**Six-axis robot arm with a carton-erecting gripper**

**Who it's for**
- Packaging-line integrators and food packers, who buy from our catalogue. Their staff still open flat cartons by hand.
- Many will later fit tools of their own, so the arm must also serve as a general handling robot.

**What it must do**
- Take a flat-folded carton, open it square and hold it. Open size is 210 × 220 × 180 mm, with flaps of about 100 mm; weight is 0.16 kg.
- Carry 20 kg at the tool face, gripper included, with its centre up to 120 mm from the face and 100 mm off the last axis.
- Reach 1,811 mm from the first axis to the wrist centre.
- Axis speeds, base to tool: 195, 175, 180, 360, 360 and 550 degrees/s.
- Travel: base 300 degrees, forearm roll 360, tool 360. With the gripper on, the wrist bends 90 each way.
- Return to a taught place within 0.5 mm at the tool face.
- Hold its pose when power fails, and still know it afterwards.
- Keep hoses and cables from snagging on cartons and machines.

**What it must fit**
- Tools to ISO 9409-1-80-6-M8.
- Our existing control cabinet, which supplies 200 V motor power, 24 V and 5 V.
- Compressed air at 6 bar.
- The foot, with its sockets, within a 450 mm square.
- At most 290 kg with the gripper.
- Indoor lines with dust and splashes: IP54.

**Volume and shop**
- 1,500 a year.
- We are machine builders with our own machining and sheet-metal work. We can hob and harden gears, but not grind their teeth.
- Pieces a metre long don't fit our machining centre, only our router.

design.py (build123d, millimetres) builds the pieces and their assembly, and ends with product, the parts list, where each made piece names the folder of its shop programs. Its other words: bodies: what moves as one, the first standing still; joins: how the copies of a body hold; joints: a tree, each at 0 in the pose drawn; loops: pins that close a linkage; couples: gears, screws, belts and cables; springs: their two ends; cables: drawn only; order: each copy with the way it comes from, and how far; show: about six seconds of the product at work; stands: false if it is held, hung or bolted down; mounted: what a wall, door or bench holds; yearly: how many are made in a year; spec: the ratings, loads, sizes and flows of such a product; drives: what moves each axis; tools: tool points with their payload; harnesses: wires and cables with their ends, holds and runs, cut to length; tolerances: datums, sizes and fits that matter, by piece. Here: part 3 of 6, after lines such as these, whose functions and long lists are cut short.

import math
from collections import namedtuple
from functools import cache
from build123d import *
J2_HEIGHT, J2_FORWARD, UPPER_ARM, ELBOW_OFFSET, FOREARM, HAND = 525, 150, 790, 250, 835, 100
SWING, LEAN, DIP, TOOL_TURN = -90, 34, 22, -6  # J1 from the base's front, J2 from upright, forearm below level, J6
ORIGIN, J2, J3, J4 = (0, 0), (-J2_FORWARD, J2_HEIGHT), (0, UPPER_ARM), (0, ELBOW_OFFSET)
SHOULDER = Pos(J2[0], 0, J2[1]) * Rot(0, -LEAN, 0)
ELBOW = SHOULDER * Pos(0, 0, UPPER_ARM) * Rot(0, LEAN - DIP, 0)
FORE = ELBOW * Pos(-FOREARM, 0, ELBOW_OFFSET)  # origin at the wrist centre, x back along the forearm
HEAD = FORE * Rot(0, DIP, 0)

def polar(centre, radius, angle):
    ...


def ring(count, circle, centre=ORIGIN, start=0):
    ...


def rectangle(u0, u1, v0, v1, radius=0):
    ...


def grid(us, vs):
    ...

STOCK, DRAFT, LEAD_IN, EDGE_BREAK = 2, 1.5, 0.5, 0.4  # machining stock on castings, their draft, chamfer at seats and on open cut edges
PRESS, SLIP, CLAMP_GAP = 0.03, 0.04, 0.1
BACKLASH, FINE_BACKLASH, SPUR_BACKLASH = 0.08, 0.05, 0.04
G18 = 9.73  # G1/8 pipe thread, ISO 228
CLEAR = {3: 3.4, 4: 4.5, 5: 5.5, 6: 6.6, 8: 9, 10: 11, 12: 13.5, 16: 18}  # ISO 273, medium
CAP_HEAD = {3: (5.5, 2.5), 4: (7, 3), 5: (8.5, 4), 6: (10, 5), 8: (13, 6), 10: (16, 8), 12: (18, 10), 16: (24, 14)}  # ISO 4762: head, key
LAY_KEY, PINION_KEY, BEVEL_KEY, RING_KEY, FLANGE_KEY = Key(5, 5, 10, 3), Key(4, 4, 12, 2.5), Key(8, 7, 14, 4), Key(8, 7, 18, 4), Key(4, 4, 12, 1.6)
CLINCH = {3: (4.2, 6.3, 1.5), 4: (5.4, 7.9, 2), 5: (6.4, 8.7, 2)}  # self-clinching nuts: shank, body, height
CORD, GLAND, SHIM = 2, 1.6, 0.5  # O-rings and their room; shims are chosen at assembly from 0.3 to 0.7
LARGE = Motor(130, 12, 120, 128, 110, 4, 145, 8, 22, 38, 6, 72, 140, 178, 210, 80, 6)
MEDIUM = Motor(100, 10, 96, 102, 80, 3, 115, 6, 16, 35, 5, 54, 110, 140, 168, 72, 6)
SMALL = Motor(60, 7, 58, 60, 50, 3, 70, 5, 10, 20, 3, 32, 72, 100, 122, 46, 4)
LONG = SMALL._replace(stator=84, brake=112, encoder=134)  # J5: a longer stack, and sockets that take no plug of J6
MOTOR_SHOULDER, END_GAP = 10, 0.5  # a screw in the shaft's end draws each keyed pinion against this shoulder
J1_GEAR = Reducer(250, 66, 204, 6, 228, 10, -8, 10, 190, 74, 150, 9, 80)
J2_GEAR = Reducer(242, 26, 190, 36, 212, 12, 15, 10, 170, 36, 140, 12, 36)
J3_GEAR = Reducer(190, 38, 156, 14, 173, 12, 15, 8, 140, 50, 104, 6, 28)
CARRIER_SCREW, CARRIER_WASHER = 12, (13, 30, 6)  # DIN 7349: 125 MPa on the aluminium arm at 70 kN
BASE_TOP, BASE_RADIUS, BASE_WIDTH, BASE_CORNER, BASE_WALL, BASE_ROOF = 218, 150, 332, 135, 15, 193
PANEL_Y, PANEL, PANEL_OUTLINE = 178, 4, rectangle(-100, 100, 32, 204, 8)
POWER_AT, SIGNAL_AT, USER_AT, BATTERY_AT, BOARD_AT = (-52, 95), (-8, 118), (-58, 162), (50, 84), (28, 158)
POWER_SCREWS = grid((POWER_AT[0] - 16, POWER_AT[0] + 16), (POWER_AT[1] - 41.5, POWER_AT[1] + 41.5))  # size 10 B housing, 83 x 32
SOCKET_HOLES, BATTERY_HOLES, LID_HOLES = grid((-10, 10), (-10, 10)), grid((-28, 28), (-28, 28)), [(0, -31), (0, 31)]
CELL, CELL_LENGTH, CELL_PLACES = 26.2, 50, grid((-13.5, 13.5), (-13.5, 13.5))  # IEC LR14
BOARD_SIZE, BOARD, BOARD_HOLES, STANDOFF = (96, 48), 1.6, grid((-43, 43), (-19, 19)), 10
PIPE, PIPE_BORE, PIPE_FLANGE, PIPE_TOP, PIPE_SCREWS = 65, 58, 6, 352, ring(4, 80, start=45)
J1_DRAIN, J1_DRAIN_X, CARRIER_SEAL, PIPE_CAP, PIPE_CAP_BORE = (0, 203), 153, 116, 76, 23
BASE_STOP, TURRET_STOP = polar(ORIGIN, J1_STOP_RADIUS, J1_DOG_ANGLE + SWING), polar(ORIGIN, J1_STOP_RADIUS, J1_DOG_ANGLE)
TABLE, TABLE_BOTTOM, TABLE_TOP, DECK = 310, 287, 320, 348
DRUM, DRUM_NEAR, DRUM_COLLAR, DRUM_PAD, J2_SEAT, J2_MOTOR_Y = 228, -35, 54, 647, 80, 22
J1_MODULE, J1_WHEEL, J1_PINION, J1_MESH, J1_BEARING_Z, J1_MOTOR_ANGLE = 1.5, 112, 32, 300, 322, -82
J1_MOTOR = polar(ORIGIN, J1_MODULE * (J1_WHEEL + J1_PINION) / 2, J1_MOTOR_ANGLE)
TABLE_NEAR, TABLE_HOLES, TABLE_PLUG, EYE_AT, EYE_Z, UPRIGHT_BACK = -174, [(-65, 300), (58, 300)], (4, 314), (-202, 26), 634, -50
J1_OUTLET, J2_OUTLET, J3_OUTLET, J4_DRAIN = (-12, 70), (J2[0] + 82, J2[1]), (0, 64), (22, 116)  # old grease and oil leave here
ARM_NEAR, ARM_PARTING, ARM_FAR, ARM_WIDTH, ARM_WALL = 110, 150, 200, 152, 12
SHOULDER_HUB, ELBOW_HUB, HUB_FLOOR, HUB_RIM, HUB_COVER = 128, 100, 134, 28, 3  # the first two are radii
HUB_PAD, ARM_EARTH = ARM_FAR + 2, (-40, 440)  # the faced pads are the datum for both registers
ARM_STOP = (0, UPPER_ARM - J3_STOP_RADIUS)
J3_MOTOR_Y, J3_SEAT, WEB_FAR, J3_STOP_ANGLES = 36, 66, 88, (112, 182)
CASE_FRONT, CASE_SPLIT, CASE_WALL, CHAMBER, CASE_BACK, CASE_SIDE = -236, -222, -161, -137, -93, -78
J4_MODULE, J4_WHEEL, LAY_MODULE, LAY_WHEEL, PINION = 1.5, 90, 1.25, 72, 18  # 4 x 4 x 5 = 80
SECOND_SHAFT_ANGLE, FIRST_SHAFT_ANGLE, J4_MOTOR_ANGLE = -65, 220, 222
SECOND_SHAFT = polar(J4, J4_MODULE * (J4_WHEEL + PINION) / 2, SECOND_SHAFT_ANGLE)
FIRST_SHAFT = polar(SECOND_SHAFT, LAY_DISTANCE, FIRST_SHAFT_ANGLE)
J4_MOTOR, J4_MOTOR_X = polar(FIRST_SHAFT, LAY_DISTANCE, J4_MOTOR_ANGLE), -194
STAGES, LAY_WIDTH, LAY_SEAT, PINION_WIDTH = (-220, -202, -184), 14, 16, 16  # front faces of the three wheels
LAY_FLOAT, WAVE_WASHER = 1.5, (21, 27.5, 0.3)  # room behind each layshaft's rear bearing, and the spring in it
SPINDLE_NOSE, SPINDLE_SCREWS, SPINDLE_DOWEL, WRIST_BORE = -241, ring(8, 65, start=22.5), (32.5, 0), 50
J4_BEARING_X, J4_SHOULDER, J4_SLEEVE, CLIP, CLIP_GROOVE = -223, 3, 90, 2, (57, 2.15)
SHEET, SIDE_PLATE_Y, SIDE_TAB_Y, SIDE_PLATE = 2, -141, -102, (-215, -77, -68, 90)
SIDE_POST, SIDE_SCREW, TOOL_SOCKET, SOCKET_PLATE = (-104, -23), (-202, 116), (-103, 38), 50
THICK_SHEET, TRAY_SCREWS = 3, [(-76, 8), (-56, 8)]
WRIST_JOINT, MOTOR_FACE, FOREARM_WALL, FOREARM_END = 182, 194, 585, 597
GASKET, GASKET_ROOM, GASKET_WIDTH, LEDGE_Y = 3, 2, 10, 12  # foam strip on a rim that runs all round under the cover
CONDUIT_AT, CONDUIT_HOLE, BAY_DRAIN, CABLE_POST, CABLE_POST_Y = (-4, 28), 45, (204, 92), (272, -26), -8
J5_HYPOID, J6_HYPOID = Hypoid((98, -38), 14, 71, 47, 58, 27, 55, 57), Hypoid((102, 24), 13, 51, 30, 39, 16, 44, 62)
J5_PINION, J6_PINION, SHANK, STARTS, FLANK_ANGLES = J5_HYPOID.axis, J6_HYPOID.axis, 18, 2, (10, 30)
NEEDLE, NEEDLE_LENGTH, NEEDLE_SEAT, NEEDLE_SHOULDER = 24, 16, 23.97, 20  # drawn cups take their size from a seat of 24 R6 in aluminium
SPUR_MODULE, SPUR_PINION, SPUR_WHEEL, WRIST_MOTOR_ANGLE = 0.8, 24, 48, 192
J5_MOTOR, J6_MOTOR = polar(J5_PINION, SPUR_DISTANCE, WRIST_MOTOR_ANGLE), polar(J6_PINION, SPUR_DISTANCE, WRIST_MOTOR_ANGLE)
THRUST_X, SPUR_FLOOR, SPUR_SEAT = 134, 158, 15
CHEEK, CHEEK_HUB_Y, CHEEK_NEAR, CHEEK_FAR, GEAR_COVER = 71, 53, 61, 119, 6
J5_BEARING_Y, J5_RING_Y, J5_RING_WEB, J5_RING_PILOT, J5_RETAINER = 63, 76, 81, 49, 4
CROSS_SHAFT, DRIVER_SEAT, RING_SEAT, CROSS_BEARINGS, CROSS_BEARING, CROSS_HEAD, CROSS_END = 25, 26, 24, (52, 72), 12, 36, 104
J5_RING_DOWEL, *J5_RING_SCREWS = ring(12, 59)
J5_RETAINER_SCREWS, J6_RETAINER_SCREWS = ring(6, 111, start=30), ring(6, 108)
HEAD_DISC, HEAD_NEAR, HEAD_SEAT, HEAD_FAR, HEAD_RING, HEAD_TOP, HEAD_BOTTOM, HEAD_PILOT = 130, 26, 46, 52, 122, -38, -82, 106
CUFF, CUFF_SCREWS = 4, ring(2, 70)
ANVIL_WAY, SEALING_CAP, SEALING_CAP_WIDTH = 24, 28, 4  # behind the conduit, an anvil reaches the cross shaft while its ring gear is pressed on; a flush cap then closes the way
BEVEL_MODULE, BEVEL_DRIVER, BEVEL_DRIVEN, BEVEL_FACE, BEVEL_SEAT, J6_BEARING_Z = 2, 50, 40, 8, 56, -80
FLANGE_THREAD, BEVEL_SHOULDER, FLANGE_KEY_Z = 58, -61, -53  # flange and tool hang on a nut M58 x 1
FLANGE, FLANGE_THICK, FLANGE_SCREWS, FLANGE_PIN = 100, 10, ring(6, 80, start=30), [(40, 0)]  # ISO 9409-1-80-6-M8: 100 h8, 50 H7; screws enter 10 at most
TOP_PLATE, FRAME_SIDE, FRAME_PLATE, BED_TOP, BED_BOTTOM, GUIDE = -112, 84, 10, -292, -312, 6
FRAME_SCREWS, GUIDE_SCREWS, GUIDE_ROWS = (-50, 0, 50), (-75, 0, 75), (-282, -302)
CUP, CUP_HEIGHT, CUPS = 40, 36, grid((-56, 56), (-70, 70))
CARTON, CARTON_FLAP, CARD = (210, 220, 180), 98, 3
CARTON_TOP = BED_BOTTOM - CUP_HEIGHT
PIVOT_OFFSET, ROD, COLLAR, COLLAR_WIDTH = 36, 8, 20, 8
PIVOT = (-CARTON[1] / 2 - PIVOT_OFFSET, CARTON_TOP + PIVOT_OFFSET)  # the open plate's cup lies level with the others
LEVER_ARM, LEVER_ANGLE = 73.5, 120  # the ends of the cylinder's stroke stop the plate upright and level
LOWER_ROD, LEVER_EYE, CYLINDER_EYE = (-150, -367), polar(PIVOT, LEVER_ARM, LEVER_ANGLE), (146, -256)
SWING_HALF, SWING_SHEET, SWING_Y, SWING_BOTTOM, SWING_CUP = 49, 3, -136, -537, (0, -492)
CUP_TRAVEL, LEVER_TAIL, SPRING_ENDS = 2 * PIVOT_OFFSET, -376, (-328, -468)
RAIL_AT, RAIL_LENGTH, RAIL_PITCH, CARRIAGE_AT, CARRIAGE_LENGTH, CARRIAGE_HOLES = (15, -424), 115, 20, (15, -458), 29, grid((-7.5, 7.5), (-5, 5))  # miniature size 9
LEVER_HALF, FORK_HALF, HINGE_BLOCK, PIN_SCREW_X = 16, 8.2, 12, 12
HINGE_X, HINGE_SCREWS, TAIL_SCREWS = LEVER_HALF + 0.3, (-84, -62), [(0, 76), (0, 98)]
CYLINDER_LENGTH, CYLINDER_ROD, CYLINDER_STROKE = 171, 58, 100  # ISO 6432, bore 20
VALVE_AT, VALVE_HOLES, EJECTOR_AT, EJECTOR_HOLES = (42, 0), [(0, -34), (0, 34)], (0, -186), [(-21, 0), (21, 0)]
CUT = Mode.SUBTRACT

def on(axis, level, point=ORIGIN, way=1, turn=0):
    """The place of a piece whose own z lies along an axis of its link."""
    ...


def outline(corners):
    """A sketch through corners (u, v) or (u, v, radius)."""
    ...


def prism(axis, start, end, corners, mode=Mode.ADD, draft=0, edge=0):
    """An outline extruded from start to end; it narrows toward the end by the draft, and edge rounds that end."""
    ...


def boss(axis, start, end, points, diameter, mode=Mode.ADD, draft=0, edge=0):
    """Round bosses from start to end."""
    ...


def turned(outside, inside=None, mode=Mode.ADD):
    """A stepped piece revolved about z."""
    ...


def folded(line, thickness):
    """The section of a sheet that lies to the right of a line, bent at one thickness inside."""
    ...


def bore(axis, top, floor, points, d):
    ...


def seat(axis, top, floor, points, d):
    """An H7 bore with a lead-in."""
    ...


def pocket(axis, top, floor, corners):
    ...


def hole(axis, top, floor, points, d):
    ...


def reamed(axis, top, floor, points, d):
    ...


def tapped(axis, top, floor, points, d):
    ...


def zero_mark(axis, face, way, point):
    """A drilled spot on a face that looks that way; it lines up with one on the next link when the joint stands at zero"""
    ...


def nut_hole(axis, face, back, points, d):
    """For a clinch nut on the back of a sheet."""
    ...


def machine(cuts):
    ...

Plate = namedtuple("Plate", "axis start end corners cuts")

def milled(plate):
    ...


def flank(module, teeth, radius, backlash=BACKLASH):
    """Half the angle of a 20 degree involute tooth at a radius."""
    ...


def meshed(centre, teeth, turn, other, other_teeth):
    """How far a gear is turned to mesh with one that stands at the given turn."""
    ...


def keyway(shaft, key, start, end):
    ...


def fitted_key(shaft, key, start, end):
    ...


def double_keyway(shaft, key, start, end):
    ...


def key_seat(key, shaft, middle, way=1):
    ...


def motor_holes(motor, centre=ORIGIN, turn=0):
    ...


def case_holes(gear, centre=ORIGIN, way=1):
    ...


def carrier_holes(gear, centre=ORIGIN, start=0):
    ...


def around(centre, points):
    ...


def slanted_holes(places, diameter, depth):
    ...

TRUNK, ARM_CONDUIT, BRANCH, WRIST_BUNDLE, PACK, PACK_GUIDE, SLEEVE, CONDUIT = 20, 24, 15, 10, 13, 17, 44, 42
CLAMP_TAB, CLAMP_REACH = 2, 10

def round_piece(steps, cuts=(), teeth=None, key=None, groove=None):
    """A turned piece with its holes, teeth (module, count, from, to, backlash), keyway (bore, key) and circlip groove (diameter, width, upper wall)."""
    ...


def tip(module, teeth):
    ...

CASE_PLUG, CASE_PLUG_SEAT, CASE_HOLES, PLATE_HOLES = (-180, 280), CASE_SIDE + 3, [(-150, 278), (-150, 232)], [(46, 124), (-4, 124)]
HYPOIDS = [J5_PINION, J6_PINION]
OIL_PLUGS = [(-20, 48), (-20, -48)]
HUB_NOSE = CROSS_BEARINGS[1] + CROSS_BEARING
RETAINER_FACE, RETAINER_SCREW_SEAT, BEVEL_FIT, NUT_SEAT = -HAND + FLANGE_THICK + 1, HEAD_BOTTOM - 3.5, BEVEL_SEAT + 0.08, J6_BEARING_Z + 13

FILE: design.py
FLANGE_SIZES = dict(
    steps=([-HAND, FLANGE, -HAND + FLANGE_THICK, 70, J6_BEARING_Z, 60, NUT_SEAT - 1, FLANGE_THREAD, BEVEL_SHOULDER, BEVEL_FIT, -45, 55, HEAD_TOP + 1.5], [-HAND, WRIST_BORE, HEAD_TOP + 1.5]),
    cuts=[tapped("Z", -HAND, -HAND + FLANGE_THICK + 2.5, FLANGE_SCREWS, 8), reamed("Z", -HAND, -HAND + FLANGE_THICK - 0.8, FLANGE_PIN, 8),
          key_seat(FLANGE_KEY, BEVEL_SEAT, FLANGE_KEY_Z), zero_mark("X", FLANGE / 2, 1, (0, -HAND + 6))])
NUT_STEPS, NUT_HOLES = [NUT_SEAT, 69, NUT_SEAT + 1, 74, BEVEL_SHOULDER - END_GAP], [hole("Z", BEVEL_SHOULDER - END_GAP, NUT_SEAT, ring(2, 66), 4)]
J6_RETAINER_SIZES = dict(steps=([RETAINER_FACE, 116, HEAD_BOTTOM - CLAMP_GAP, 90 - 2 * SLIP, J6_BEARING_Z], [RETAINER_FACE, 80, J6_BEARING_Z]),
                         cuts=[bore("Z", RETAINER_FACE, RETAINER_SCREW_SEAT, J6_RETAINER_SCREWS, 14), hole("Z", RETAINER_SCREW_SEAT, HEAD_BOTTOM, J6_RETAINER_SCREWS, CLEAR[4])])

def make_flange_nut():  # set with thread lock by a pin spanner
    with BuildPart() as nut:
        turned(NUT_STEPS)
        boss("Z", NUT_SEAT, BEVEL_SHOULDER, [ORIGIN], FLANGE_THREAD, CUT)
        machine(NUT_HOLES)
    return nut.part


def make_tool_flange():
    return round_piece(**FLANGE_SIZES)


def make_j6_retainer():
    return round_piece(**J6_RETAINER_SIZES)


# ---------------------------------------------------------------- gripper
FRAME_TOP_SCREWS = grid((-FRAME_SIDE + FRAME_PLATE / 2, FRAME_SIDE - FRAME_PLATE / 2), FRAME_SCREWS)
BUSH_RIM, TOP_FACE = 3, -HAND + 2  # the hose bush's rim is caught under the flange, which a recess centres
TOP = Plate("Z", TOP_PLATE, TOP_FACE, rectangle(-90, 90, -80, 80, 3), [
    seat("Z", TOP_FACE, -HAND, [ORIGIN], FLANGE), bore("Z", -HAND, TOP_PLATE - 1, [ORIGIN], WRIST_BORE), bore("Z", -HAND, -HAND - BUSH_RIM, [ORIGIN], WRIST_BORE + 8),
    hole("Z", -HAND, TOP_PLATE, FLANGE_SCREWS, CLEAR[8]), reamed("Z", -HAND, -HAND - 8.5, FLANGE_PIN, 8),
    bore("Z", TOP_FACE, -HAND - 6, FRAME_TOP_SCREWS, 10), hole("Z", -HAND - 6, TOP_PLATE, FRAME_TOP_SCREWS, CLEAR[5])])
FRAME = Plate("X", 0, FRAME_PLATE, [(-95, BED_TOP), (95, BED_TOP), (95, BED_TOP + 20), (66, TOP_PLATE), (-66, TOP_PLATE), (-95, BED_TOP + 20)], [
    pocket("X", FRAME_PLATE, -1, rectangle(-40, 40, -160, -132, 7)), pocket("X", FRAME_PLATE, -1, [(-62, -262, 7), (62, -262, 7), (54, -212, 7), (-54, -212, 7)]),
    tapped("X", FRAME_PLATE, -2, grid(GUIDE_SCREWS, GUIDE_ROWS[:1]), 5), tapped("X", FRAME_PLATE, -2, around(EJECTOR_AT, EJECTOR_HOLES), 4),
    tapped("Z", TOP_PLATE, TOP_PLATE - 12, grid([FRAME_PLATE / 2], FRAME_SCREWS), 5)])
HINGE_HOLES = grid((-HINGE_X - HINGE_BLOCK / 2, HINGE_X + HINGE_BLOCK / 2), HINGE_SCREWS)
BED = Plate("Z", BED_BOTTOM, BED_TOP, rectangle(-FRAME_SIDE, FRAME_SIDE, -95, 110, 3), [
    pocket("Z", BED_TOP, BED_BOTTOM - 1, rectangle(-22, 22, -48, 56, 11)), pocket("Z", BED_TOP, BED_BOTTOM - 1, rectangle(-HINGE_X - 0.2, HINGE_X + 0.2, -120, -62, 7)),
    pocket("Z", BED_TOP, BED_BOTTOM - 1, rectangle(-62, -34, -44, 48, 11)),  # saves weight
    tapped("Z", BED_TOP, BED_BOTTOM - 2, CUPS, G18), hole("Z", BED_TOP, BED_BOTTOM, [*HINGE_HOLES, *TAIL_SCREWS], CLEAR[6]), tapped("Z", BED_TOP, BED_TOP - 10, around(VALVE_AT, VALVE_HOLES), 4),
    *(tapped("X", way * FRAME_SIDE, way * (FRAME_SIDE - 12), grid(GUIDE_SCREWS, GUIDE_ROWS[1:]), 5) for way in (1, -1))])
HINGE = Plate("X", 0, HINGE_BLOCK, [(-52, BED_TOP), (-52, BED_TOP + 18, 3), (-128, BED_TOP + 18, 10), (PIVOT[0] - 11, PIVOT[1] + 8, 10), (PIVOT[0] - 11, PIVOT[1] - 11, 10),
                                    (PIVOT[0] + 9, PIVOT[1] - 11, 10), (-108, BED_TOP, 11)], [
    reamed("X", HINGE_BLOCK, -1, [PIVOT], ROD + 2), tapped("Z", BED_TOP, BED_TOP + 12, grid([HINGE_BLOCK / 2], HINGE_SCREWS), 6)])
CUP_SEAT = -CARTON[1] / 2 - CUP_HEIGHT
HOLDER_FACE, HOLDER_TOP, HOLDER_SCREW_SEAT, HOLDER_SCREWS = CUP_SEAT - 16, LEVER_TAIL - CUP_TRAVEL, CUP_SEAT - 5.5, around(CARRIAGE_AT, CARRIAGE_HOLES)
LEVER = Plate("X", -LEVER_HALF, LEVER_HALF, [(HOLDER_FACE, LEVER_TAIL, 6), (SWING_Y - 2, LEVER_TAIL, 6), (SWING_Y - 2, PIVOT[1] + 6, 11), (*polar(LEVER_EYE, 15, LEVER_ANGLE - 45), 9),
                                             (*polar(LEVER_EYE, 15, LEVER_ANGLE + 45), 9), (HOLDER_FACE, PIVOT[1] + 6, 20)], [
    reamed("X", LEVER_HALF, -LEVER_HALF - 1, [PIVOT, LEVER_EYE], ROD),
    *(pocket("X", way * LEVER_HALF, way * 4, rectangle(PIVOT[0] - 36, PIVOT[0] + 36, LOWER_ROD[1] - 34, PIVOT[1] - 12, 11)) for way in (1, -1)),
    reamed("X", 4, -5, [LOWER_ROD], ROD),
    tapped("Y", HOLDER_FACE, LOWER_ROD[0] - 1.5, [(0, LOWER_ROD[1])], 4),  # a set screw locks it on the lower rod
    tapped("Y", HOLDER_FACE, HOLDER_FACE + 8, [(0, SPRING_ENDS[0])], 3),
    pocket("Z", LEVER_EYE[1] + 14, LEVER_EYE[1] - 30, rectangle(-FORK_HALF, FORK_HALF, LEVER_EYE[0] - 26, LEVER_EYE[0] + 46, 7.5))])
TAIL = Plate("X", -LEVER_HALF, LEVER_HALF, [(64, BED_TOP), (CYLINDER_EYE[0] + 11, BED_TOP, 6), (CYLINDER_EYE[0] + 11, CYLINDER_EYE[1] + 11, 10), (CYLINDER_EYE[0] - 11, CYLINDER_EYE[1] + 11, 10),
                                            (CYLINDER_EYE[0] - 11, BED_TOP + 11, 11), (64, BED_TOP + 11, 2)], [
    reamed("X", LEVER_HALF, -LEVER_HALF - 1, [CYLINDER_EYE], ROD),
    pocket("Z", CYLINDER_EYE[1] + 11, BED_TOP + 11, rectangle(-FORK_HALF, FORK_HALF, CYLINDER_EYE[0] - 34, CYLINDER_EYE[0] + 24, 7.5)),
    tapped("Z", CYLINDER_EYE[1] + 11, CYLINDER_EYE[1] + 1.5, [(PIN_SCREW_X, CYLINDER_EYE[0])], 4),
    tapped("Z", BED_TOP + 11, BED_TOP - 2, TAIL_SCREWS, 6)])
# Set screws lock the cylinder's two pins
PIN_SCREWS = [Pos(PIN_SCREW_X, *eye) * Rot(angle - 90, 0, 0) * Pos(Z=ROD / 2 + 6) for eye, angle in ((CYLINDER_EYE, 90), (LEVER_EYE, LEVER_ANGLE))]
LEVER_THREAD = tapped("Z", 0.7, -8.5, [ORIGIN], 4)
HOLDER = Plate("Y", HOLDER_FACE, CUP_SEAT, [(-10, SWING_CUP[1] - 12, 2), (10, SWING_CUP[1] - 12, 2), (10, -470, 7), (28, -470, 3), (28, HOLDER_TOP, 3), (-10, HOLDER_TOP, 3)], [
    tapped("Y", HOLDER_FACE, CUP_SEAT + 2, [SWING_CUP], G18), tapped("Y", HOLDER_FACE, HOLDER_FACE + 8, [(0, SPRING_ENDS[1])], 3),
    bore("Y", HOLDER_FACE, HOLDER_SCREW_SEAT, HOLDER_SCREWS, 6.5), hole("Y", HOLDER_SCREW_SEAT, CUP_SEAT, HOLDER_SCREWS, CLEAR[3])])
RAIL_HOLES = [(0, RAIL_PITCH * (k - 2.5)) for k in range(6)]
RAIL_SCREWS = RAIL_HOLES[1::2]
SWING_PLATE_THREADS = [nut_hole("Y", SWING_Y, SWING_Y + SWING_SHEET, around(RAIL_AT, RAIL_SCREWS), 3)]


def make_top_plate():
    return milled(TOP)


@cache
def make_frame_side():
    return milled(FRAME)


def make_cup_plate():
    return milled(BED)


@cache
def make_hinge_block():
    return milled(HINGE)


def make_swing_lever():
    with BuildPart() as lever:
        add(milled(LEVER))
        slanted_holes(PIN_SCREWS[1:], LEVER_THREAD.d, -LEVER_THREAD.floor)
    return lever.part


def make_cylinder_bracket():
    return milled(TAIL)


def make_cup_holder():
    return milled(HOLDER)


@cache
def make_carton_guide():
    with BuildPart() as guide:
        prism("X", 0, GUIDE, rectangle(-100, 100, CARTON_TOP + 2, BED_TOP + 20, 4))
        boss("X", 0, GUIDE, grid(GUIDE_SCREWS, GUIDE_ROWS), CLEAR[5], CUT)
    return guide.part


def make_swing_plate():
    wing, top, flat = PIVOT[0] - 16, PIVOT[1] + 40, SWING_HALF - SWING_SHEET
    with BuildPart() as plate:
        prism("Z", SWING_BOTTOM + 10, top, folded([(SWING_HALF, wing), (SWING_HALF, SWING_Y), (-SWING_HALF, SWING_Y), (-SWING_HALF, wing)], SWING_SHEET))
        prism("X", -60, 60, rectangle(SWING_Y - 4, SWING_Y + 10, PIVOT[1] - 20, top + 1), CUT)  # the web ends under the hinge
        prism("X", -60, 60, [(wing - 1, LOWER_ROD[1] - 14), (wing - 1, SWING_BOTTOM), (wing + 14, SWING_BOTTOM)], CUT)  # the wings taper
        prism("X", -flat + 1, flat - 1, folded([polar((SWING_Y, SWING_BOTTOM + 6), 24, 205), (SWING_Y, SWING_BOTTOM + 6), (SWING_Y, SWING_BOTTOM + 20)], SWING_SHEET))  # lip
        for x in (-38, 21):
            prism("Y", SWING_Y, SWING_Y + SWING_SHEET, rectangle(x, x + 17, -449, -374, 2), CUT)
        boss("Y", SWING_Y, SWING_Y + SWING_SHEET, [SWING_CUP], CUP + 6, CUT)
        prism("Y", SWING_Y, SWING_Y + SWING_SHEET, rectangle(-9, 9, SWING_CUP[1], SWING_CUP[1] + CUP_TRAVEL + 10, 8), CUT)  # the cup's neck runs here
        machine(SWING_PLATE_THREADS)
        boss("X", -60, 60, [PIVOT, LOWER_ROD], CLEAR[4], CUT)
    return plate.part


ROD_SIZES = dict(steps=([-SWING_HALF, ROD, SWING_HALF], None), cuts=[tapped("Z", way * SWING_HALF, way * (SWING_HALF - 10), [ORIGIN], 4) for way in (1, -1)])


@cache
def make_swing_rod():
    return round_piece(**ROD_SIZES)


# ---------------------------------------------------------------- bought drives
def octagon(flats, corners, radius=2):
    a, b = flats / 2, corners / math.sqrt(2) - flats / 2
    return [(u, v, radius) for u, v in ((a, -b), (a, b), (b, a), (-b, a), (-a, b), (-a, -b), (-b, -a), (b, -a))]


CAP_SOCKETS = {SMALL: ((-8, 12), (9, 8)), LONG: ((9, 17), (-11, 12))}  # small motors have both on the cap: place across it, and size


def motor_sockets(m, rear=False):
    """The mouths of the power and the encoder socket; both look along x, or out of the cap's rear face."""
    low = -(m.brake + m.encoder) / 2
    if rear:
        return [(0, y, -m.encoder - 8) for y, _ in CAP_SOCKETS[m]]
    if m in CAP_SOCKETS:
        return [(m.cap / 2 + 8, y, low) for y, _ in CAP_SOCKETS[m]]
    return [(m.body / 2 + 10, 0, -(m.stator + m.brake) / 2), (m.cap / 2 + 9, 0, low)]


@cache
def make_stator(m):
    with BuildPart() as stator:
        prism("Z", -m.flange, 0, octagon(m.square, m.circle + 2 * m.screw))
        prism("Z", -m.stator, -m.flange, octagon(m.body, m.corner))
        turned([-1, m.pilot - SLIP, m.pilot_height])
        boss("Z", -m.flange, 0, motor_holes(m), CLEAR[m.screw], CUT)
        boss("Z", -m.stator + m.flange, -1.5 * m.flange, [ORIGIN], m.rotor + 1, CUT)
        boss("Z", -m.stator, m.pilot_height, [ORIGIN], m.shaft + 0.06, CUT)
    return stator.part


END_THREAD = 15


@cache
def make_rotor(m):
    with BuildPart() as rotor:
        disc = -(m.stator + m.brake) / 2
        turned([-m.encoder + 8, m.cap / 2, -m.encoder + 10, m.shaft, disc - 2, m.rotor, disc + 2, m.shaft, -m.stator + m.flange + 1, m.rotor, -1.5 * m.flange - 1, m.shaft,
                m.pilot_height + 1, m.shaft + 4, MOTOR_SHOULDER, m.shaft - 0.01, m.shaft_length])
        fitted_key(m.shaft, m.key, MOTOR_SHOULDER + 1, m.shaft_length - 1)
        boss("Z", m.shaft_length, m.shaft_length - END_THREAD, [ORIGIN], m.end, CUT)
    return rotor.part


@cache
def make_brake(m):
    with BuildPart() as brake:
        disc = -(m.stator + m.brake) / 2
        prism("Z", -m.stator, -m.brake, octagon(m.body, m.corner), edge=1.5)
        boss("Z", -m.brake, -m.stator, [ORIGIN], m.shaft + 2, CUT)
        boss("Z", disc - 2.2, disc + 2.2, [ORIGIN], m.rotor + 2, CUT)
        if m not in CAP_SOCKETS:
            mouth = motor_sockets(m)[0][0]
            boss("X", mouth - 11, mouth, [(0, disc)], 21)
            boss("X", mouth - 10, mouth, [(0, disc)], 17, CUT)
            boss("X", mouth - 10, mouth, [(0, disc)], 12)
    return brake.part


@cache
def make_encoder(m, rear=False):
    with BuildPart() as encoder:
        prism("Z", -m.brake, -m.encoder, octagon(m.cap, 1.25 * m.cap, 4), edge=3)
        boss("Z", -m.encoder + 6, -m.brake, [ORIGIN], m.cap / 2 + 2, CUT)
        x, _, z = motor_sockets(m, rear)[1]
        for y, size in CAP_SOCKETS.get(m, [(0, 12)]):
            axis, mouth, way, point = ("Z", z, -1, (x, y)) if rear else ("X", x, 1, (y, z))
            boss(axis, mouth - way * 12, mouth, [point], size + 3)
            boss(axis, mouth - way * 9, mouth, [point], size, CUT)
            boss(axis, mouth - way * 9, mouth, [point], size - 4)
    return encoder.part


def case_screw_length(g):
    return {J1_GEAR: 70, J2_GEAR: 30, J3_GEAR: 40}[g]


def case_screw_seat(g):
    return case_screw_length(g) - g.screw - 6


def race(g, play):
    """The carrier's outside: two main bearings, with the cycloid discs between them."""
    low = 4 - g.spigot_length
    return [low + 8 - play / 2, g.carrier + 8 + play, g.height - 12 + play / 2]


def make_reducer_case(g):
    with BuildPart() as case:
        turned([-g.spigot_length, g.spigot - SLIP, 0, g.outside, g.height], [-g.spigot_length, g.carrier + 0.06, *race(g, 0.1), g.carrier + 0.06, g.height])
        revolve(Plane.XZ * outline(rectangle(g.spigot / 2 - 1.6, g.spigot / 2 + 1, -3.8, -1.2)), Axis.Z, mode=CUT)
        boss("Z", 0, g.height, case_holes(g), CLEAR[g.screw], CUT)
        boss("Z", case_screw_seat(g), g.height, case_holes(g), CAP_HEAD[g.screw][0] + 1, CUT)
    return case.part


CARRIER_THREAD, INPUT_NOSE = 20, 20


def make_reducer_carrier(g):
    with BuildPart() as carrier:
        turned([4 - g.spigot_length, g.carrier - SLIP, *race(g, 0), g.carrier - SLIP, g.face])
        boss("Z", -g.spigot_length, g.face - (0 if g is J1_GEAR else 20), [ORIGIN], g.bore, CUT)
        boss("Z", 0, g.face, [ORIGIN], 16, CUT)  # grease way
        boss("Z", g.face, g.face - CARRIER_THREAD, carrier_holes(g), CARRIER_SCREW, CUT)
    return carrier.part


def make_reducer_o_ring(g):
    with BuildPart() as seal:
        with Locations((0, 0, -2.5)):
            Torus(g.spigot / 2 - 0.6, 1)
    return seal.part


def make_input_gear(g, m):
    with BuildPart() as gear:
        turned([MOTOR_SHOULDER, g.bore - 2, m.shaft_length + INPUT_NOSE], [MOTOR_SHOULDER, m.shaft, m.shaft_length + 1, CLEAR[m.end], m.shaft_length + INPUT_NOSE])
        keyway(m.shaft, m.key, MOTOR_SHOULDER, m.shaft_length)
    return gear.part


def make_centre_gear():
    top = J1_BEARING_Z - J1_MESH
    return round_piece(([-50, J1_GEAR.bore - 2, 0, tip(J1_MODULE, J1_WHEEL), 16, 86, top, 80, top + 10], [-50, PIPE + 3, top + 10]), teeth=(J1_MODULE, J1_WHEEL, 0, 16, BACKLASH))


def raceway(d, outside):
    return (d + 0.22 * (outside - d)) / 2


@cache
def make_inner_ring(d, outside, width):
    with BuildPart() as inner:
        boss("Z", 0, width, [ORIGIN], d + 0.32 * (outside - d))
        boss("Z", 0, width, [ORIGIN], d, CUT)
        revolve(Plane.XZ * outline(rectangle(raceway(d, outside), outside / 2, 0.3 * width, 0.7 * width)), Axis.Z, mode=CUT)
    return inner.part


@cache
def make_outer_ring(d, outside, width):
    balls, lip = (d + 0.32 * (outside - d)) / 2 + 0.04, (outside - 0.32 * (outside - d)) / 2
    half = [(raceway(d, outside) + 0.04, 0.3 * width + 0.02), (balls, 0.3 * width + 0.02), (balls, 0.2), (lip, 0.2), (lip, 0), (outside / 2 - 0.3, 0), (outside / 2, 0.3)]
    with BuildPart() as outer:
        revolve(Plane.XZ * outline(half + [(r, width - z) for r, z in half[::-1]]), Axis.Z)
    return outer.part


@cache
def make_lip_seal(d, outside, width):
    """DIN 3760 A, its open side up."""
    r, out, lip = d / 2, outside / 2, min((outside - d) / 6, 2.5)
    with BuildPart() as seal:
        revolve(Plane.XZ * outline([(r + 0.5, 0), (out, 0), (out, width), (out - lip * 0.7, width), (out - lip * 0.7, 1.5), (r + lip * 1.2, 1.5), (r + lip * 1.2, width - 1), (r, width - 1), (r, width - 2.5)]), Axis.Z)
    return seal.part


def make_sealing_cap():
    """Type VK, for a bore to DIN 3760, its open side up."""
    with BuildPart() as cap:
        turned([0, SEALING_CAP, SEALING_CAP_WIDTH])
        boss("Z", 1.5, SEALING_CAP_WIDTH, [ORIGIN], SEALING_CAP - 4, CUT)
    return cap.part


@cache
def make_sleeve(d, outside, length):
    with BuildPart() as sleeve:
        boss("Z", 0, length, [ORIGIN], outside)
        boss("Z", 0, length, [ORIGIN], d, CUT)
    return sleeve.part


@cache
def make_needle_bearing():
    with BuildPart() as cup:
        turned([0, NEEDLE, NEEDLE_LENGTH], [0, SHANK + SLIP, NEEDLE_LENGTH])
    return cup.part


HYPOID_RELIEF = (0.07, 0.15)


def hypoid_middle(h):
    """How far along the pinion's axis the middle of the ring's teeth lies."""
    return math.sqrt(((h.inner + h.outer) / 2) ** 2 - h.axis[1] ** 2)


def lead_angle(h):
    """About 10 degrees: the wrist can be pushed round with its brakes lifted."""
    return math.atan(abs(h.axis[1]) / (h.teeth / STARTS * h.d / 2 - hypoid_middle(h)))


def hypoid_module(h):
    return h.d * math.tan(lead_angle(h)) / STARTS


def ring_face(h):
    """The level of the ring's tooth tips: two modules into the pinion's thread."""
    return h.axis[0] - h.d / 2 + hypoid_module(h)


def thread_flanks(h, height):
    """The two flanks of the pinion's thread, from its middle, at a height over the ring's pitch plane."""
    return [way * (math.pi * hypoid_module(h) / 4 + height * math.tan(math.radians(angle))) for way, angle in zip((-1, 1), FLANK_ANGLES)]


def hypoid_teeth(h):
    """The gaps are involutes that cross the pinion's axis at the thread's pitch and lead angle."""
    module, offset, middle = hypoid_module(h), -h.axis[1], (h.inner + h.outer) / 2
    base = math.copysign(h.teeth * module * math.cos(lead_angle(h)) / 2, offset)
    near, mid, far = (math.sqrt(radius ** 2 - base ** 2) for radius in (h.inner - 0.5, middle, h.outer + 0.5))
    turn, sections = math.asin(offset / middle) - math.asin(base / middle), []
    for height in (-1.25 * module, 1.05 * module):
        sides = [[Vector(s, base).rotate(Axis.Z, math.degrees(turn + (s - mid - side * math.cos(lead_angle(h))) / base)) for s in (near, mid, far)] for side in thread_flanks(h, height)]
        with BuildSketch(mode=Mode.PRIVATE) as section:
            with BuildLine():
                for side in sides:
                    ThreePointArc(*side)
                for k in (0, -1):
                    Line(sides[0][k], sides[1][k])
            make_face()
        sections.append(Pos(Z=ring_face(h) - module + height) * section.sketch)
    with BuildPart(mode=Mode.PRIVATE) as gap:
        loft(sections, ruled=True)
    with PolarLocations(0, h.teeth):
        add(gap.part, mode=CUT)


SPUR_KEY, PINION_END = SPUR_FLOOR + SPUR_SEAT / 2, SPUR_FLOOR + SPUR_SEAT - END_GAP


def make_j5_ring_gear():
    h, start = J5_HYPOID, J5_RING_Y + SHIM
    with BuildPart() as gear:
        turned([start, 79, J5_RING_WEB, 100, 84.6, 2 * h.outer, ring_face(h)], [start, J5_RING_PILOT, J5_RING_WEB, 69, 86, 2 * h.inner, ring_face(h)])
        boss("Z", start, J5_RING_WEB, J5_RING_SCREWS, CLEAR[5], CUT)
        boss("Z", start, J5_RING_WEB, [J5_RING_DOWEL], 5, CUT)
        hypoid_teeth(h)
    return gear.part


def make_j6_ring_gear():
    h, start = J6_HYPOID, HUB_NOSE + SHIM
    with BuildPart() as gear:
        turned([start, 35, 87, 2 * h.outer, ring_face(h), 40, CROSS_END], [start, RING_SEAT, CROSS_END])
        revolve(Plane.XZ * outline(rectangle(20, h.inner, 92.5, CROSS_END)), Axis.Z, mode=CUT)
        double_keyway(RING_SEAT, RING_KEY.width, start, CROSS_END)
        hypoid_teeth(h)
    return gear.part


def hypoid_lead(h):
    """Negative for a left hand."""
    return math.copysign(STARTS * math.pi * hypoid_module(h), -h.axis[1])


def make_hypoid_pinion(h):
    module, lead, radius = hypoid_module(h), abs(hypoid_lead(h)), h.d / 2
    pitch = lead / STARTS
    first = h.start - 2 * pitch - lead / 2 + (hypoid_middle(h) + math.copysign(h.teeth * pitch * DIP / 360, h.axis[1]) - h.start) % pitch
    walls = [[(radius - height, thread_flanks(h, height)[k] + shift) for height in (1.25 * module, -module - 0.15)] for k, shift in ((1, -HYPOID_RELIEF[1]), (0, pitch + HYPOID_RELIEF[0]))]
    with BuildPart(mode=Mode.PRIVATE) as groove:
        with BuildLine():
            turn = Helix(lead, lead, radius, lefthand=hypoid_lead(h) < 0)
        sweep(Plane.XZ * outline(walls[0] + walls[1][::-1]), turn, is_frenet=True)
    with BuildPart() as pinion:
        turned([h.start, h.d + 2 * module, h.needle - 1, SHANK, THRUST_X - 4, 23, THRUST_X, 17, SPUR_FLOOR - END_GAP, 11.99, PINION_END])
        boss("Z", PINION_END, PINION_END - END_THREAD, [ORIGIN], 5, CUT)
        machine([key_seat(PINION_KEY, 12, SPUR_KEY)])
        for k in range(int((h.end - first - lead) / pitch)):
            add(Pos(Z=first + k * pitch) * groove.part, mode=CUT)
    return pinion.part


def bevel_gear(teeth, mate, hub):
    """A bevel gear with its apex at the origin; hub is its section, from the heel round to the toe."""
    heel = Vector(teeth, 0, mate) * (BEVEL_MODULE / 2)
    up, toe = Vector(mate, 0, -teeth).normalized(), 1 - BEVEL_FACE / heel.length
    virtual = teeth / up.X
    pitch = virtual * BEVEL_MODULE / 2
    side = [polar((-pitch, 0), pitch + h * BEVEL_MODULE, 0.94 * flank(BEVEL_MODULE, virtual, pitch + h * BEVEL_MODULE)) for h in (-1.5, 0, 1)]
    back = Plane(heel, x_dir=up, z_dir=heel)
    root = heel - up * (1.25 * BEVEL_MODULE)
    with BuildPart(mode=Mode.PRIVATE) as tooth:
        loft([back.offset((f - 1) * heel.length) * outline([(f * u, f * v) for u, v in side] + [(f * u, -f * v) for u, v in side[::-1]]) for f in (1, toe)], ruled=True)
    with BuildPart() as gear:
        revolve(Plane.XZ * outline([(root.X * (toe - 0.005), root.Z * (toe - 0.005)), (root.X * 1.005, root.Z * 1.005), *hub]), Axis.Z)
        with PolarLocations(0, teeth):
            add(tooth.part)
    return gear.part


def make_bevel_driver():
    end = CROSS_BEARINGS[0] - SHIM
    with BuildPart() as gear:
        add(bevel_gear(BEVEL_DRIVER, BEVEL_DRIVEN, [(47.5, 43.2), (20, 43.2), (20, end - 1), (17.5, end), (DRIVER_SEAT / 2, end), (DRIVER_SEAT / 2, CROSS_HEAD), (40, CROSS_HEAD)]))
        double_keyway(DRIVER_SEAT, BEVEL_KEY.width, CROSS_HEAD, end)
    return gear.part


def make_bevel_driven():
    end, reach = -BEVEL_SHOULDER, BEVEL_SEAT / 2 - FLANGE_KEY.seat + FLANGE_KEY.height + 0.3
    with BuildPart() as gear:
        add(bevel_gear(BEVEL_DRIVEN, BEVEL_DRIVER, [(34.5, 55), (34.5, end), (BEVEL_SEAT / 2, end), (BEVEL_SEAT / 2, 45)]))
        Box(reach, FLANGE_KEY.width, end, rotation=(0, 0, -TOOL_TURN), align=(Align.MIN, Align.CENTER, Align.MIN), mode=CUT)
    return gear.part


# ---------------------------------------------------------------- standard parts and fittings
def hex_socket(key, top, depth):
    prism("Z", top + 1, top - depth, ring(6, key / math.cos(math.radians(30))), CUT)


@cache
def make_screw(standard, size, length):
    with BuildPart() as screw:
        turned([-length, size, 0 if standard == "ISO4026" else 1])
        if standard == "ISO4026":
            hex_socket(size / 2, 0, 0.6 * size)
        elif standard == "ISO4762":
            head, key = CAP_HEAD[size]
            revolve(Plane.XZ * outline([(0, 0), (head / 2, 0), (head / 2, 0.9 * size), (head / 2 - 0.09 * size, size), (0, size)]), Axis.Z)
            hex_socket(key, size, 0.55 * size)
        else:  # ISO 7380
            revolve(Plane.XZ * outline([(0, 0), (0.95 * size, 0), (0.95 * size, 0.1 * size), (0.8 * size, 0.33 * size, size / 2), (0.38 * size, 0.55 * size), (0, 0.55 * size)]), Axis.Z)
            hex_socket({4: 2.5, 5: 3, 6: 4}[size], 0.55 * size, 0.33 * size)
    return screw.part


@cache
def make_dowel(d, length):
    with BuildPart() as dowel:
        turned([0, d, length])
    return dowel.part


def make_diamond_pin(shank, head, d=6):
    """Clocks a piece that a dowel or pilot locates: relieved along x, so that their distance may scatter."""
    with BuildPart() as pin:
        turned([-shank, d, 0, d - 0.02, head])
        for way in (1, -1):
            prism("Z", 0, head, [(way * x, y) for x, y in ((d / 10, -d / 2), (d / 3, 0), (d / 10, d / 2), (d, d / 2), (d, -d / 2))], CUT)
    return pin.part


def heading(start, end):
    return math.degrees(math.atan2(end[1] - start[1], end[0] - start[0]))


@cache
def make_key(sizes):
    with BuildPart() as key:
        prism("X", 0, sizes.height, rectangle(-sizes.width / 2, sizes.width / 2, -sizes.length / 2, sizes.length / 2, sizes.width / 2))
    return key.part


def make_circlip():  # DIN 471 60 x 2
    inner = CLIP_GROOVE[0] / 2
    with BuildPart() as clip:
        boss("Z", 0, CLIP, [(0, 1.2)], 2 * inner + 9.2)
        prism("Z", 0, CLIP, rectangle(-8.2, 8.2, -inner - 7, 0, 1))
        boss("Z", 0, CLIP, [ORIGIN], 2 * inner, CUT)
        prism("Z", 0, CLIP, rectangle(-3.2, 3.2, -2 * inner, 0), CUT)
        boss("Z", 0, CLIP, grid((-5.7, 5.7), [-inner - 4.4]), 2.5, CUT)
    return clip.part


@cache
def make_collar():
    with BuildPart() as collar:
        turned([0, COLLAR, COLLAR_WIDTH], [0, ROD, COLLAR_WIDTH])
        boss("X", 0, COLLAR, [(0, COLLAR_WIDTH / 2)], 4, CUT)
    return collar.part


@cache
def make_hole_cap(d, head):
    with BuildPart() as cap:
        turned([-9, d + 0.2, 1])
        boss("Z", 0, 1.2, [ORIGIN], head, edge=0.8)
        boss("Z", -9, 0, [ORIGIN], d - 2.4, CUT)
    return cap.part


@cache
def make_plug():  # DIN 908 G1/8
    with BuildPart() as plug:
        turned([-8, G18, 0, 14, 3])
        hex_socket(5, 3, 5)
    return plug.part


def make_eye_bolt():  # DIN 580 M10, 230 kg: it lifts turret and base; the whole robot goes by transport brackets
    with BuildPart() as eye:
        turned([-17, 10, 0, 25, 7])
        with Locations((0, 0, 22.6)):
            Torus(17.5, 4.8, rotation=(0, 90, 0))
    return eye.part


@cache
def make_clinch_nut(d):
    shank, body, height = CLINCH[d]
    with BuildPart() as nut:
        boss("Z", -0.9, 0, [ORIGIN], shank)
        boss("Z", 0, height, [ORIGIN], body)
        boss("Z", -0.9, height, [ORIGIN], d, CUT)
    return nut.part


@cache
def make_o_ring(d, cord):  # ISO 3601
    with BuildPart() as seal:
        Torus((d + cord) / 2, cord / 2)
    return seal.part


def make_buffer(d, length, screw, grip):
    with BuildPart() as buffer:
        boss("Z", 0, length, [ORIGIN], d, edge=d / 12)
        boss("Z", 0, length, [ORIGIN], CLEAR[screw], CUT)
        boss("Z", grip, length, [ORIGIN], CAP_HEAD[screw][0] + 1, CUT)
    return buffer.part


def clamp_centre(d):
    return (d / 2 + CLAMP_REACH, 0, d / 2 + CLAMP_TAB)


@cache
def make_clamp(d):  # DIN 3016
    x, _, z = clamp_centre(d)
    with BuildPart() as clamp:
        prism("Z", 0, CLAMP_TAB, [(-7, -7.5, 5), (x, -7.5), (x, 7.5), (-7, 7.5, 5)])
        boss("Y", -7.5, 7.5, [(x, z)], d + 2 * CLAMP_TAB - 0.2)
        boss("Y", -7.5, 7.5, [(x, z)], d + 0.1, CUT)
        boss("Z", 0, CLAMP_TAB, [ORIGIN], CLEAR[5], CUT)
    return clamp.part


@cache
def make_round_socket():
    with BuildPart() as socket:
        turned([-12, 19.5, 0, 35, 2, 20, 16])
        boss("Z", 6, 16, [ORIGIN], 17, CUT)
        boss("Z", 0, 2, SOCKET_HOLES, CLEAR[3], CUT)
    return socket.part


def make_socket_cap():
    with BuildPart() as cap:
        boss("Z", 7, 18, [ORIGIN], 22.5, edge=1.5)
        boss("Z", 7, 16, [ORIGIN], 19.8, CUT)
    return cap.part


def make_power_socket():  # size 10 B bulkhead housing with its latch
    with BuildPart() as socket:
        prism("Z", 0, 4, rectangle(-21.5, 21.5, -46.5, 46.5, 4))
        prism("Z", -8, 0, rectangle(-17, 17, -32, 32, 2))
        prism("Z", 4, 29, rectangle(-21.5, 21.5, -36.5, 36.5, 4))
        prism("Z", 14, 29, rectangle(-18, 18, -32.5, 32.5, 2), CUT)
        prism("Y", -22, 22, folded([(-21, 15), (-29, 15), (-33, 40)], 2))
        boss("Z", 0, 4, around((-POWER_AT[0], -POWER_AT[1]), POWER_SCREWS), CLEAR[4], CUT)
    return socket.part


BOX_RIM, BOX_HALF = 9, 35


def make_battery_box():
    with BuildPart() as box:
        prism("Z", 0, BOX_RIM, rectangle(-BOX_HALF, BOX_HALF, -BOX_HALF, BOX_HALF, 5))
        prism("Z", BOX_RIM - CELL_LENGTH - 3, 0, rectangle(-29, 29, -29, 29, 15.5))
        boss("Z", BOX_RIM - CELL_LENGTH, BOX_RIM, CELL_PLACES, CELL + 0.3, CUT)
        boss("Z", 0, BOX_RIM, BATTERY_HOLES, CLEAR[4], CUT)
        boss("Z", 4, BOX_RIM, BATTERY_HOLES, 8, CUT)
        boss("Z", 0, BOX_RIM, LID_HOLES, 4, CUT)
    return box.part


def make_battery_lid():
    with BuildPart() as lid:
        prism("Z", 0, 4, rectangle(-BOX_HALF, BOX_HALF, -BOX_HALF, BOX_HALF, 5))
        boss("Z", 0, 4, LID_HOLES, CLEAR[4], CUT)
    return lid.part


@cache
def make_cell():
    with BuildPart() as cell:
        turned([0, CELL, CELL_LENGTH - 1.5, 7.5, CELL_LENGTH])
    return cell.part


@cache
def make_standoff():
    with BuildPart() as standoff:
        prism("Z", 0, STANDOFF, ring(6, 6.35))
        boss("Z", 0, STANDOFF, [ORIGIN], 3, CUT)
    return standoff.part


def make_grommet(inside, groove):
    with BuildPart() as grommet:
        turned([-1.5, groove + 1.8, 0, groove, SHEET, groove + 5, SHEET + 2], [-1.5, inside, SHEET + 2])
    return grommet.part


def make_conduit_cuff():
    with BuildPart() as cuff:
        prism("Z", 0, CUFF, rectangle(-39, 39, -29, HEAD_NEAR - 0.5, 24))
        turned([-CUFF, WRIST_BORE - 0.1, 1])
        boss("Z", -CUFF, CUFF, [ORIGIN], CONDUIT, CUT)
        boss("Z", 0, CUFF, CUFF_SCREWS, CLEAR[3], CUT)
    return cuff.part

def make_conduit_bush():  # wipes the conduit, which slides in it as the wrist bends
    with BuildPart() as bush:
        turned([-2, CONDUIT_HOLE + 5, 0, CONDUIT_HOLE, GASKET_WIDTH, CONDUIT_HOLE + 1.8, GASKET_WIDTH + 1.5], [-2, CONDUIT - 1, GASKET_WIDTH + 1.5])
    return bush.part


def make_breather_drain():
    with BuildPart() as drain:
        turned([-5, G18, 1])
        prism("Z", 0, 4, ring(6, 15))
        boss("Z", -5, 2, [ORIGIN], 6, CUT)
    return drain.part


@cache
def make_wave_washer(inside, outside, sheet):  # three waves, as fitted
    sections = [Rot(0, 0, angle) * Pos(Z=(LAY_FLOAT - sheet) * (1 + math.cos(math.radians(3 * angle))) / 2) * (Plane.XZ * outline(rectangle(inside / 2, outside / 2, 0, sheet))) for angle in range(0, 121, 10)]
    with BuildPart(mode=Mode.PRIVATE) as wave:
        loft(sections)
    with BuildPart() as washer:
        with PolarLocations(0, 3):
            add(wave.part)
    return washer.part


@cache
def make_pipe_bush():  # keeps the harness off the pipe's edges
    with BuildPart() as bush:
        outside, inside, rim = PIPE_BORE / 2 + 0.2, PIPE_BORE / 2 - 2, PIPE / 2 - 0.5
        revolve(Plane.XZ * outline([(inside, -10), (outside - 0.6, -10), (outside, -9), (outside, 0), (rim, 0), (rim, 3), (inside, 3, 3)]), Axis.Z)
    return bush.part


def make_pipe_cap():  # the harness turns freely in it; it keeps splashes out of the base
    deck, roof = DECK + STOCK, PIPE_TOP + 5
    with BuildPart() as cap:
        turned([deck - 5, PIPE_CAP + 0.4, deck, PIPE_CAP + 6, roof + 3], [deck - 5, PIPE + 5, roof, PIPE_CAP_BORE, roof + 3])
    return cap.part


def make_hose_bush():
    with BuildPart() as bush:
        turned([TOP_PLATE, WRIST_BORE + 0.4, -HAND - BUSH_RIM, WRIST_BORE + 7, -HAND], [TOP_PLATE, PACK, -HAND])
    return bush.part


@cache
def make_cup_fitting():
    with BuildPart() as fitting:
        turned([-12, 8, -5, G18, 7.5], [-12, 4, 7.5])
        prism("Z", -5, 0, ring(6, 16.2))
        boss("Z", -5, 0, [ORIGIN], 4, CUT)
    return fitting.part


@cache
def make_suction_cup():
    skin = [(6.4, -5), (6.4, -12), (18.4, -18.8), (18.4, -20.2), (11.2, -27), (CUP / 2, -CUP_HEIGHT)]
    with BuildPart() as cup:
        revolve(Plane.XZ * outline(skin + [(r - 2.4, z) for r, z in skin[::-1]]), Axis.Z)
    return cup.part


FLAT_CUP = 13  # its rubber stands 10 clear of the swing plate, and under vacuum only its lip gives


def make_side_cup_stem():
    neck = FLAT_CUP - CUP_HEIGHT
    with BuildPart() as stem:
        turned([neck - 6, 8, neck, 12, 0, G18, 7.5])
        prism("Z", -5, 0, ring(6, 16.2))
        boss("Z", neck - 6, 7.5, [ORIGIN], 4, CUT)
    return stem.part


def make_side_cup():
    skin = [(4, FLAT_CUP), (8, FLAT_CUP), (8, 7.5, 2), (15, 5, 6), (CUP / 2, 0.6), (CUP / 2, 0), (CUP / 2 - 1.2, 0), (14, 2.5), (4, 3.5)]
    with BuildPart() as cup:
        revolve(Plane.XZ * Pos(0, -CUP_HEIGHT) * outline(skin), Axis.Z)
    return cup.part


RAIL_HEIGHT, RAIL_FLOOR, RAIL_PIN, ANCHOR = 6.5, 3, 2, 4


def rail_section(play):
    half = [(4.5 + play, 0), (4.5 + play, 2.9), (3.7 + play, 3.8), (3.7 + play, 4.4), (4.5 + play, 5.2), (4.5 + play, RAIL_HEIGHT + play)]
    return half + [(-x, z) for x, z in half[::-1]]


def make_cup_rail():
    with BuildPart() as rail:
        prism("Y", -RAIL_LENGTH / 2, RAIL_LENGTH / 2, rail_section(0))
        boss("Z", RAIL_HEIGHT, RAIL_HEIGHT + 2.5, [(0, way * (RAIL_LENGTH / 2 - 1.5 * RAIL_PIN)) for way in (1, -1)], RAIL_PIN)
        boss("Z", 0, RAIL_HEIGHT, RAIL_HOLES, 3.5, CUT)
        boss("Z", RAIL_FLOOR, RAIL_HEIGHT, RAIL_HOLES, 6, CUT)
    return rail.part


def make_cup_carriage():
    top = SWING_Y - CUP_SEAT
    with BuildPart() as carriage:
        prism("Y", -9.5, 9.5, rectangle(-10, 10, 2, top))
        prism("Y", -CARRIAGE_LENGTH / 2, CARRIAGE_LENGTH / 2, rectangle(-9.7, 9.7, 2, top - 0.4))
        prism("Y", -CARRIAGE_LENGTH / 2, CARRIAGE_LENGTH / 2, rail_section(0.05), CUT)
        boss("Z", top, top - 3, CARRIAGE_HOLES, 3, CUT)
    return carriage.part


@cache
def make_spring_anchor():
    with BuildPart() as anchor:
        turned([-6, 3, 0, ANCHOR, 6, 7, 9])
        hex_socket(2, 9, 2)
    return anchor.part


SPRING_LENGTH = SPRING_ENDS[0] - SPRING_ENDS[1] + ANCHOR  # inside its eyes


def make_cup_spring():
    with BuildPart() as spring:
        boss("Z", 6, SPRING_LENGTH - 6, [ORIGIN], 7)
        boss("Z", 6.6, SPRING_LENGTH - 6.6, [ORIGIN], 5.8, CUT)
        boss("Z", 6, SPRING_LENGTH - 6, [(0, 1.6)], 2, CUT)
        with Locations((0, 0, 2.9), (0, 0, SPRING_LENGTH - 2.9)):
            Torus(3.2, 0.3, rotation=(90, 0, 0))
    return spring.part


ELBOW_MOUTH = (19, 0, 15)


@cache
def make_air_elbow():
    with BuildPart() as elbow:
        turned([-5, G18, 0, 13, 22])
        prism("Z", 0, 5, ring(6, 16.2))
        boss("X", 0, ELBOW_MOUTH[0], [(0, ELBOW_MOUTH[2])], 12)
        boss("X", 0, ELBOW_MOUTH[0], [(0, ELBOW_MOUTH[2])], 6, CUT)
        boss("Z", -5, ELBOW_MOUTH[2], [ORIGIN], 4, CUT)
    return elbow.part


UNIT_HEIGHT, UNIT_FOOT, COIL_LEAD = 44, 6, (0, 29, 26)
VALVE_PORTS, EJECTOR_PORTS = [(0, y) for y in (-16, 0, 16)], grid((6, -6), (16, 0, -16))


def make_air_unit(ports, holes):
    """A valve or an ejector, with its coil and push-in ports."""
    with BuildPart() as unit:
        x, y = (max(v + 6, 12) for v in holes[1])
        prism("Z", 0, UNIT_FOOT, rectangle(-x, x, -y, y, 3))
        boss("Z", 0, UNIT_FOOT, holes, CLEAR[4], CUT)
        prism("Z", 0, UNIT_HEIGHT - 6, rectangle(-14, 14, -27, 27, 4), edge=2)
        boss("Z", UNIT_HEIGHT - 7, UNIT_HEIGHT, ports, 10.5)
        boss("Z", UNIT_HEIGHT - 14, UNIT_HEIGHT, ports, 6, CUT)
        boss("Y", 26, COIL_LEAD[1], [COIL_LEAD[::2]], 10)
    return unit.part


CYLINDER_PORTS = (22, CYLINDER_LENGTH - 8)


def make_cylinder_barrel():
    with BuildPart() as barrel:
        turned([14, 27, 30, 21.3, CYLINDER_LENGTH - 16, 27, CYLINDER_LENGTH, 22, CYLINDER_LENGTH + 20])
        prism("X", -8, 8, [(-10, -10, 9.9), (10, -10, 9.9), (10, 15), (-10, 15)])
        boss("X", -8, 8, [ORIGIN], ROD + 0.05, CUT)
        boss("Z", 31, 51 + CYLINDER_STROKE, [ORIGIN], 20, CUT)
        boss("Z", 40, CYLINDER_LENGTH + 20, [ORIGIN], ROD + 0.06, CUT)
        for z in CYLINDER_PORTS:
            boss("Y", 6, 13.5, [(0, z)], 14)
            boss("Y", 7.5, 13.5, [(0, z)], G18, CUT)
    return barrel.part


def make_cylinder_rod():
    end = 31 - CYLINDER_LENGTH - CYLINDER_ROD
    with BuildPart() as rod:
        turned([end, 19.94, end + 20, ROD, -30, 13, -6])
        boss("X", -7.9, 7.9, [ORIGIN], 20)
        boss("X", -8, 8, [ORIGIN], ROD + 0.05, CUT)
    return rod.part


def make_carton():
    length, depth, height = CARTON
    with BuildPart() as carton:
        prism("X", -length / 2 - CARTON_FLAP, length / 2 + CARTON_FLAP, rectangle(-depth / 2, depth / 2, -height, 0))
        prism("X", -length, length, rectangle(-depth / 2 + CARD, depth / 2 - CARD, CARD - height, -CARD), CUT)
        with Locations(*[(way * (length / 2 + CARTON_FLAP), y, z) for way in (1, -1) for y, z in grid((-depth / 2, depth / 2), (-height, 0))]):
            Box(2 * CARTON_FLAP, 4 * CARD, 4 * CARD, mode=CUT)  # slots between the flaps
    return carton.part


# ---------------------------------------------------------------- places
J1_REDUCER, J2_REDUCER, J3_REDUCER = on("Z", TABLE_BOTTOM, way=-1), on("Y", J2_SEAT, J2), ELBOW * on("Y", J3_SEAT)
J1_TURN = meshed(ORIGIN, J1_WHEEL, 0, J1_MOTOR, J1_PINION)
SECOND_TURN = meshed(J4, J4_WHEEL, 0, SECOND_SHAFT, PINION)
FIRST_TURN = meshed(SECOND_SHAFT, LAY_WHEEL, SECOND_TURN, FIRST_SHAFT, PINION)
J4_TURN = meshed(FIRST_SHAFT, LAY_WHEEL, FIRST_TURN, J4_MOTOR, PINION)
J5_TURN, J6_TURN = meshed(J5_PINION, SPUR_WHEEL, 0, J5_MOTOR, SPUR_PINION), meshed(J6_PINION, SPUR_WHEEL, 0, J6_MOTOR, SPUR_PINION)
SPINDLE, FIRST, SECOND = (ELBOW * on("X", 0, centre, turn=turn) for centre, turn in ((J4, 0), (FIRST_SHAFT, FIRST_TURN), (SECOND_SHAFT, SECOND_TURN)))
PINIONS, CROSS, BEND = [FORE * on("X", 0, centre) for centre in HYPOIDS], HEAD * on("Y", 0), FORE * on("Y", 0)
Servo = namedtuple("Servo", "size place rotor_turn body rear", defaults=[False])
SERVOS = {
    "J1": Servo(LARGE, on("Z", DECK, J1_MOTOR, -1, -90), 90 - J1_TURN, "turret"),
    "J2": Servo(LARGE, on("Y", J2_MOTOR_Y, J2, 1, 90), 0, "turret"),
    "J3": Servo(MEDIUM, ELBOW * on("Y", J3_MOTOR_Y, ORIGIN, 1, 90), 0, "elbow"),
    "J4": Servo(SMALL, ELBOW * on("X", J4_MOTOR_X, J4_MOTOR, -1, -J4_MOTOR_ANGLE - 90), J4_MOTOR_ANGLE + 90 - J4_TURN, "elbow"),
    "J5": Servo(LONG, FORE * on("X", MOTOR_FACE, J5_MOTOR, -1, 180), 180 - J5_TURN, "forearm"),
    "J6": Servo(SMALL, FORE * on("X", MOTOR_FACE, J6_MOTOR, -1, 180), 180 - J6_TURN, "forearm", rear=True),  # sockets at the rear: the conduit slides past its side
}
ROTORS = {axis: servo.place * Rot(0, 0, servo.rotor_turn) for axis, servo in SERVOS.items()}
LAY_BEARINGS = [FIRST * Pos(Z=CASE_SPLIT - 8), SECOND * Pos(Z=CASE_SPLIT - 8), FIRST * Pos(Z=STAGES[2]), SECOND * Pos(Z=CASE_WALL)]
PANEL_FACE, BOARD_Y = PANEL_Y + PANEL, PANEL_Y - STANDOFF
BATTERY, BOARD_PLACE = on("Y", PANEL_FACE, BATTERY_AT), on("Y", BOARD_Y, BOARD_AT, -1)
SOCKETS = [on("Y", PANEL_FACE, SIGNAL_AT), on("Y", PANEL_FACE, USER_AT), ELBOW * on("Y", SIDE_PLATE_Y - THICK_SHEET, TOOL_SOCKET, -1)]
STOPS = [on("Z", BASE_TOP, BASE_STOP), on("Z", TABLE_BOTTOM, TURRET_STOP, -1), SHOULDER * on("Y", ARM_NEAR, ARM_STOP, -1)]
PLUGS = [(on("Y", TABLE_NEAR, TABLE_PLUG, -1), "turret"), *((SHOULDER * on("Y", HUB_FLOOR, centre), "upper arm") for centre in (ORIGIN, J3)),
         (ELBOW * on("Y", CASE_PLUG_SEAT, CASE_PLUG, -1), "elbow"), *((FORE * on("Y", CHEEK_FAR + GEAR_COVER, point), "forearm") for point in OIL_PLUGS),
         (on("Z", DECK, J1_OUTLET), "turret"), (on("Y", DRUM_NEAR + STOCK, J2_OUTLET, -1), "turret"),
         (ELBOW * on("Y", J3_MOTOR_Y, J3_OUTLET, -1), "elbow"), (ELBOW * on("X", CASE_FRONT, J4_DRAIN, -1), "elbow"), (on("X", J1_DRAIN_X, J1_DRAIN), "base")]
SHAFT_ENDS = {axis: ROTORS[axis] * Pos(Z=servo.size.shaft_length + END_GAP) for axis, servo in SERVOS.items()}
WRIST_AXES, ELBOW_HUB_COVER = ("J4", "J5", "J6"), SHOULDER * Pos(0, HUB_PAD, UPPER_ARM)
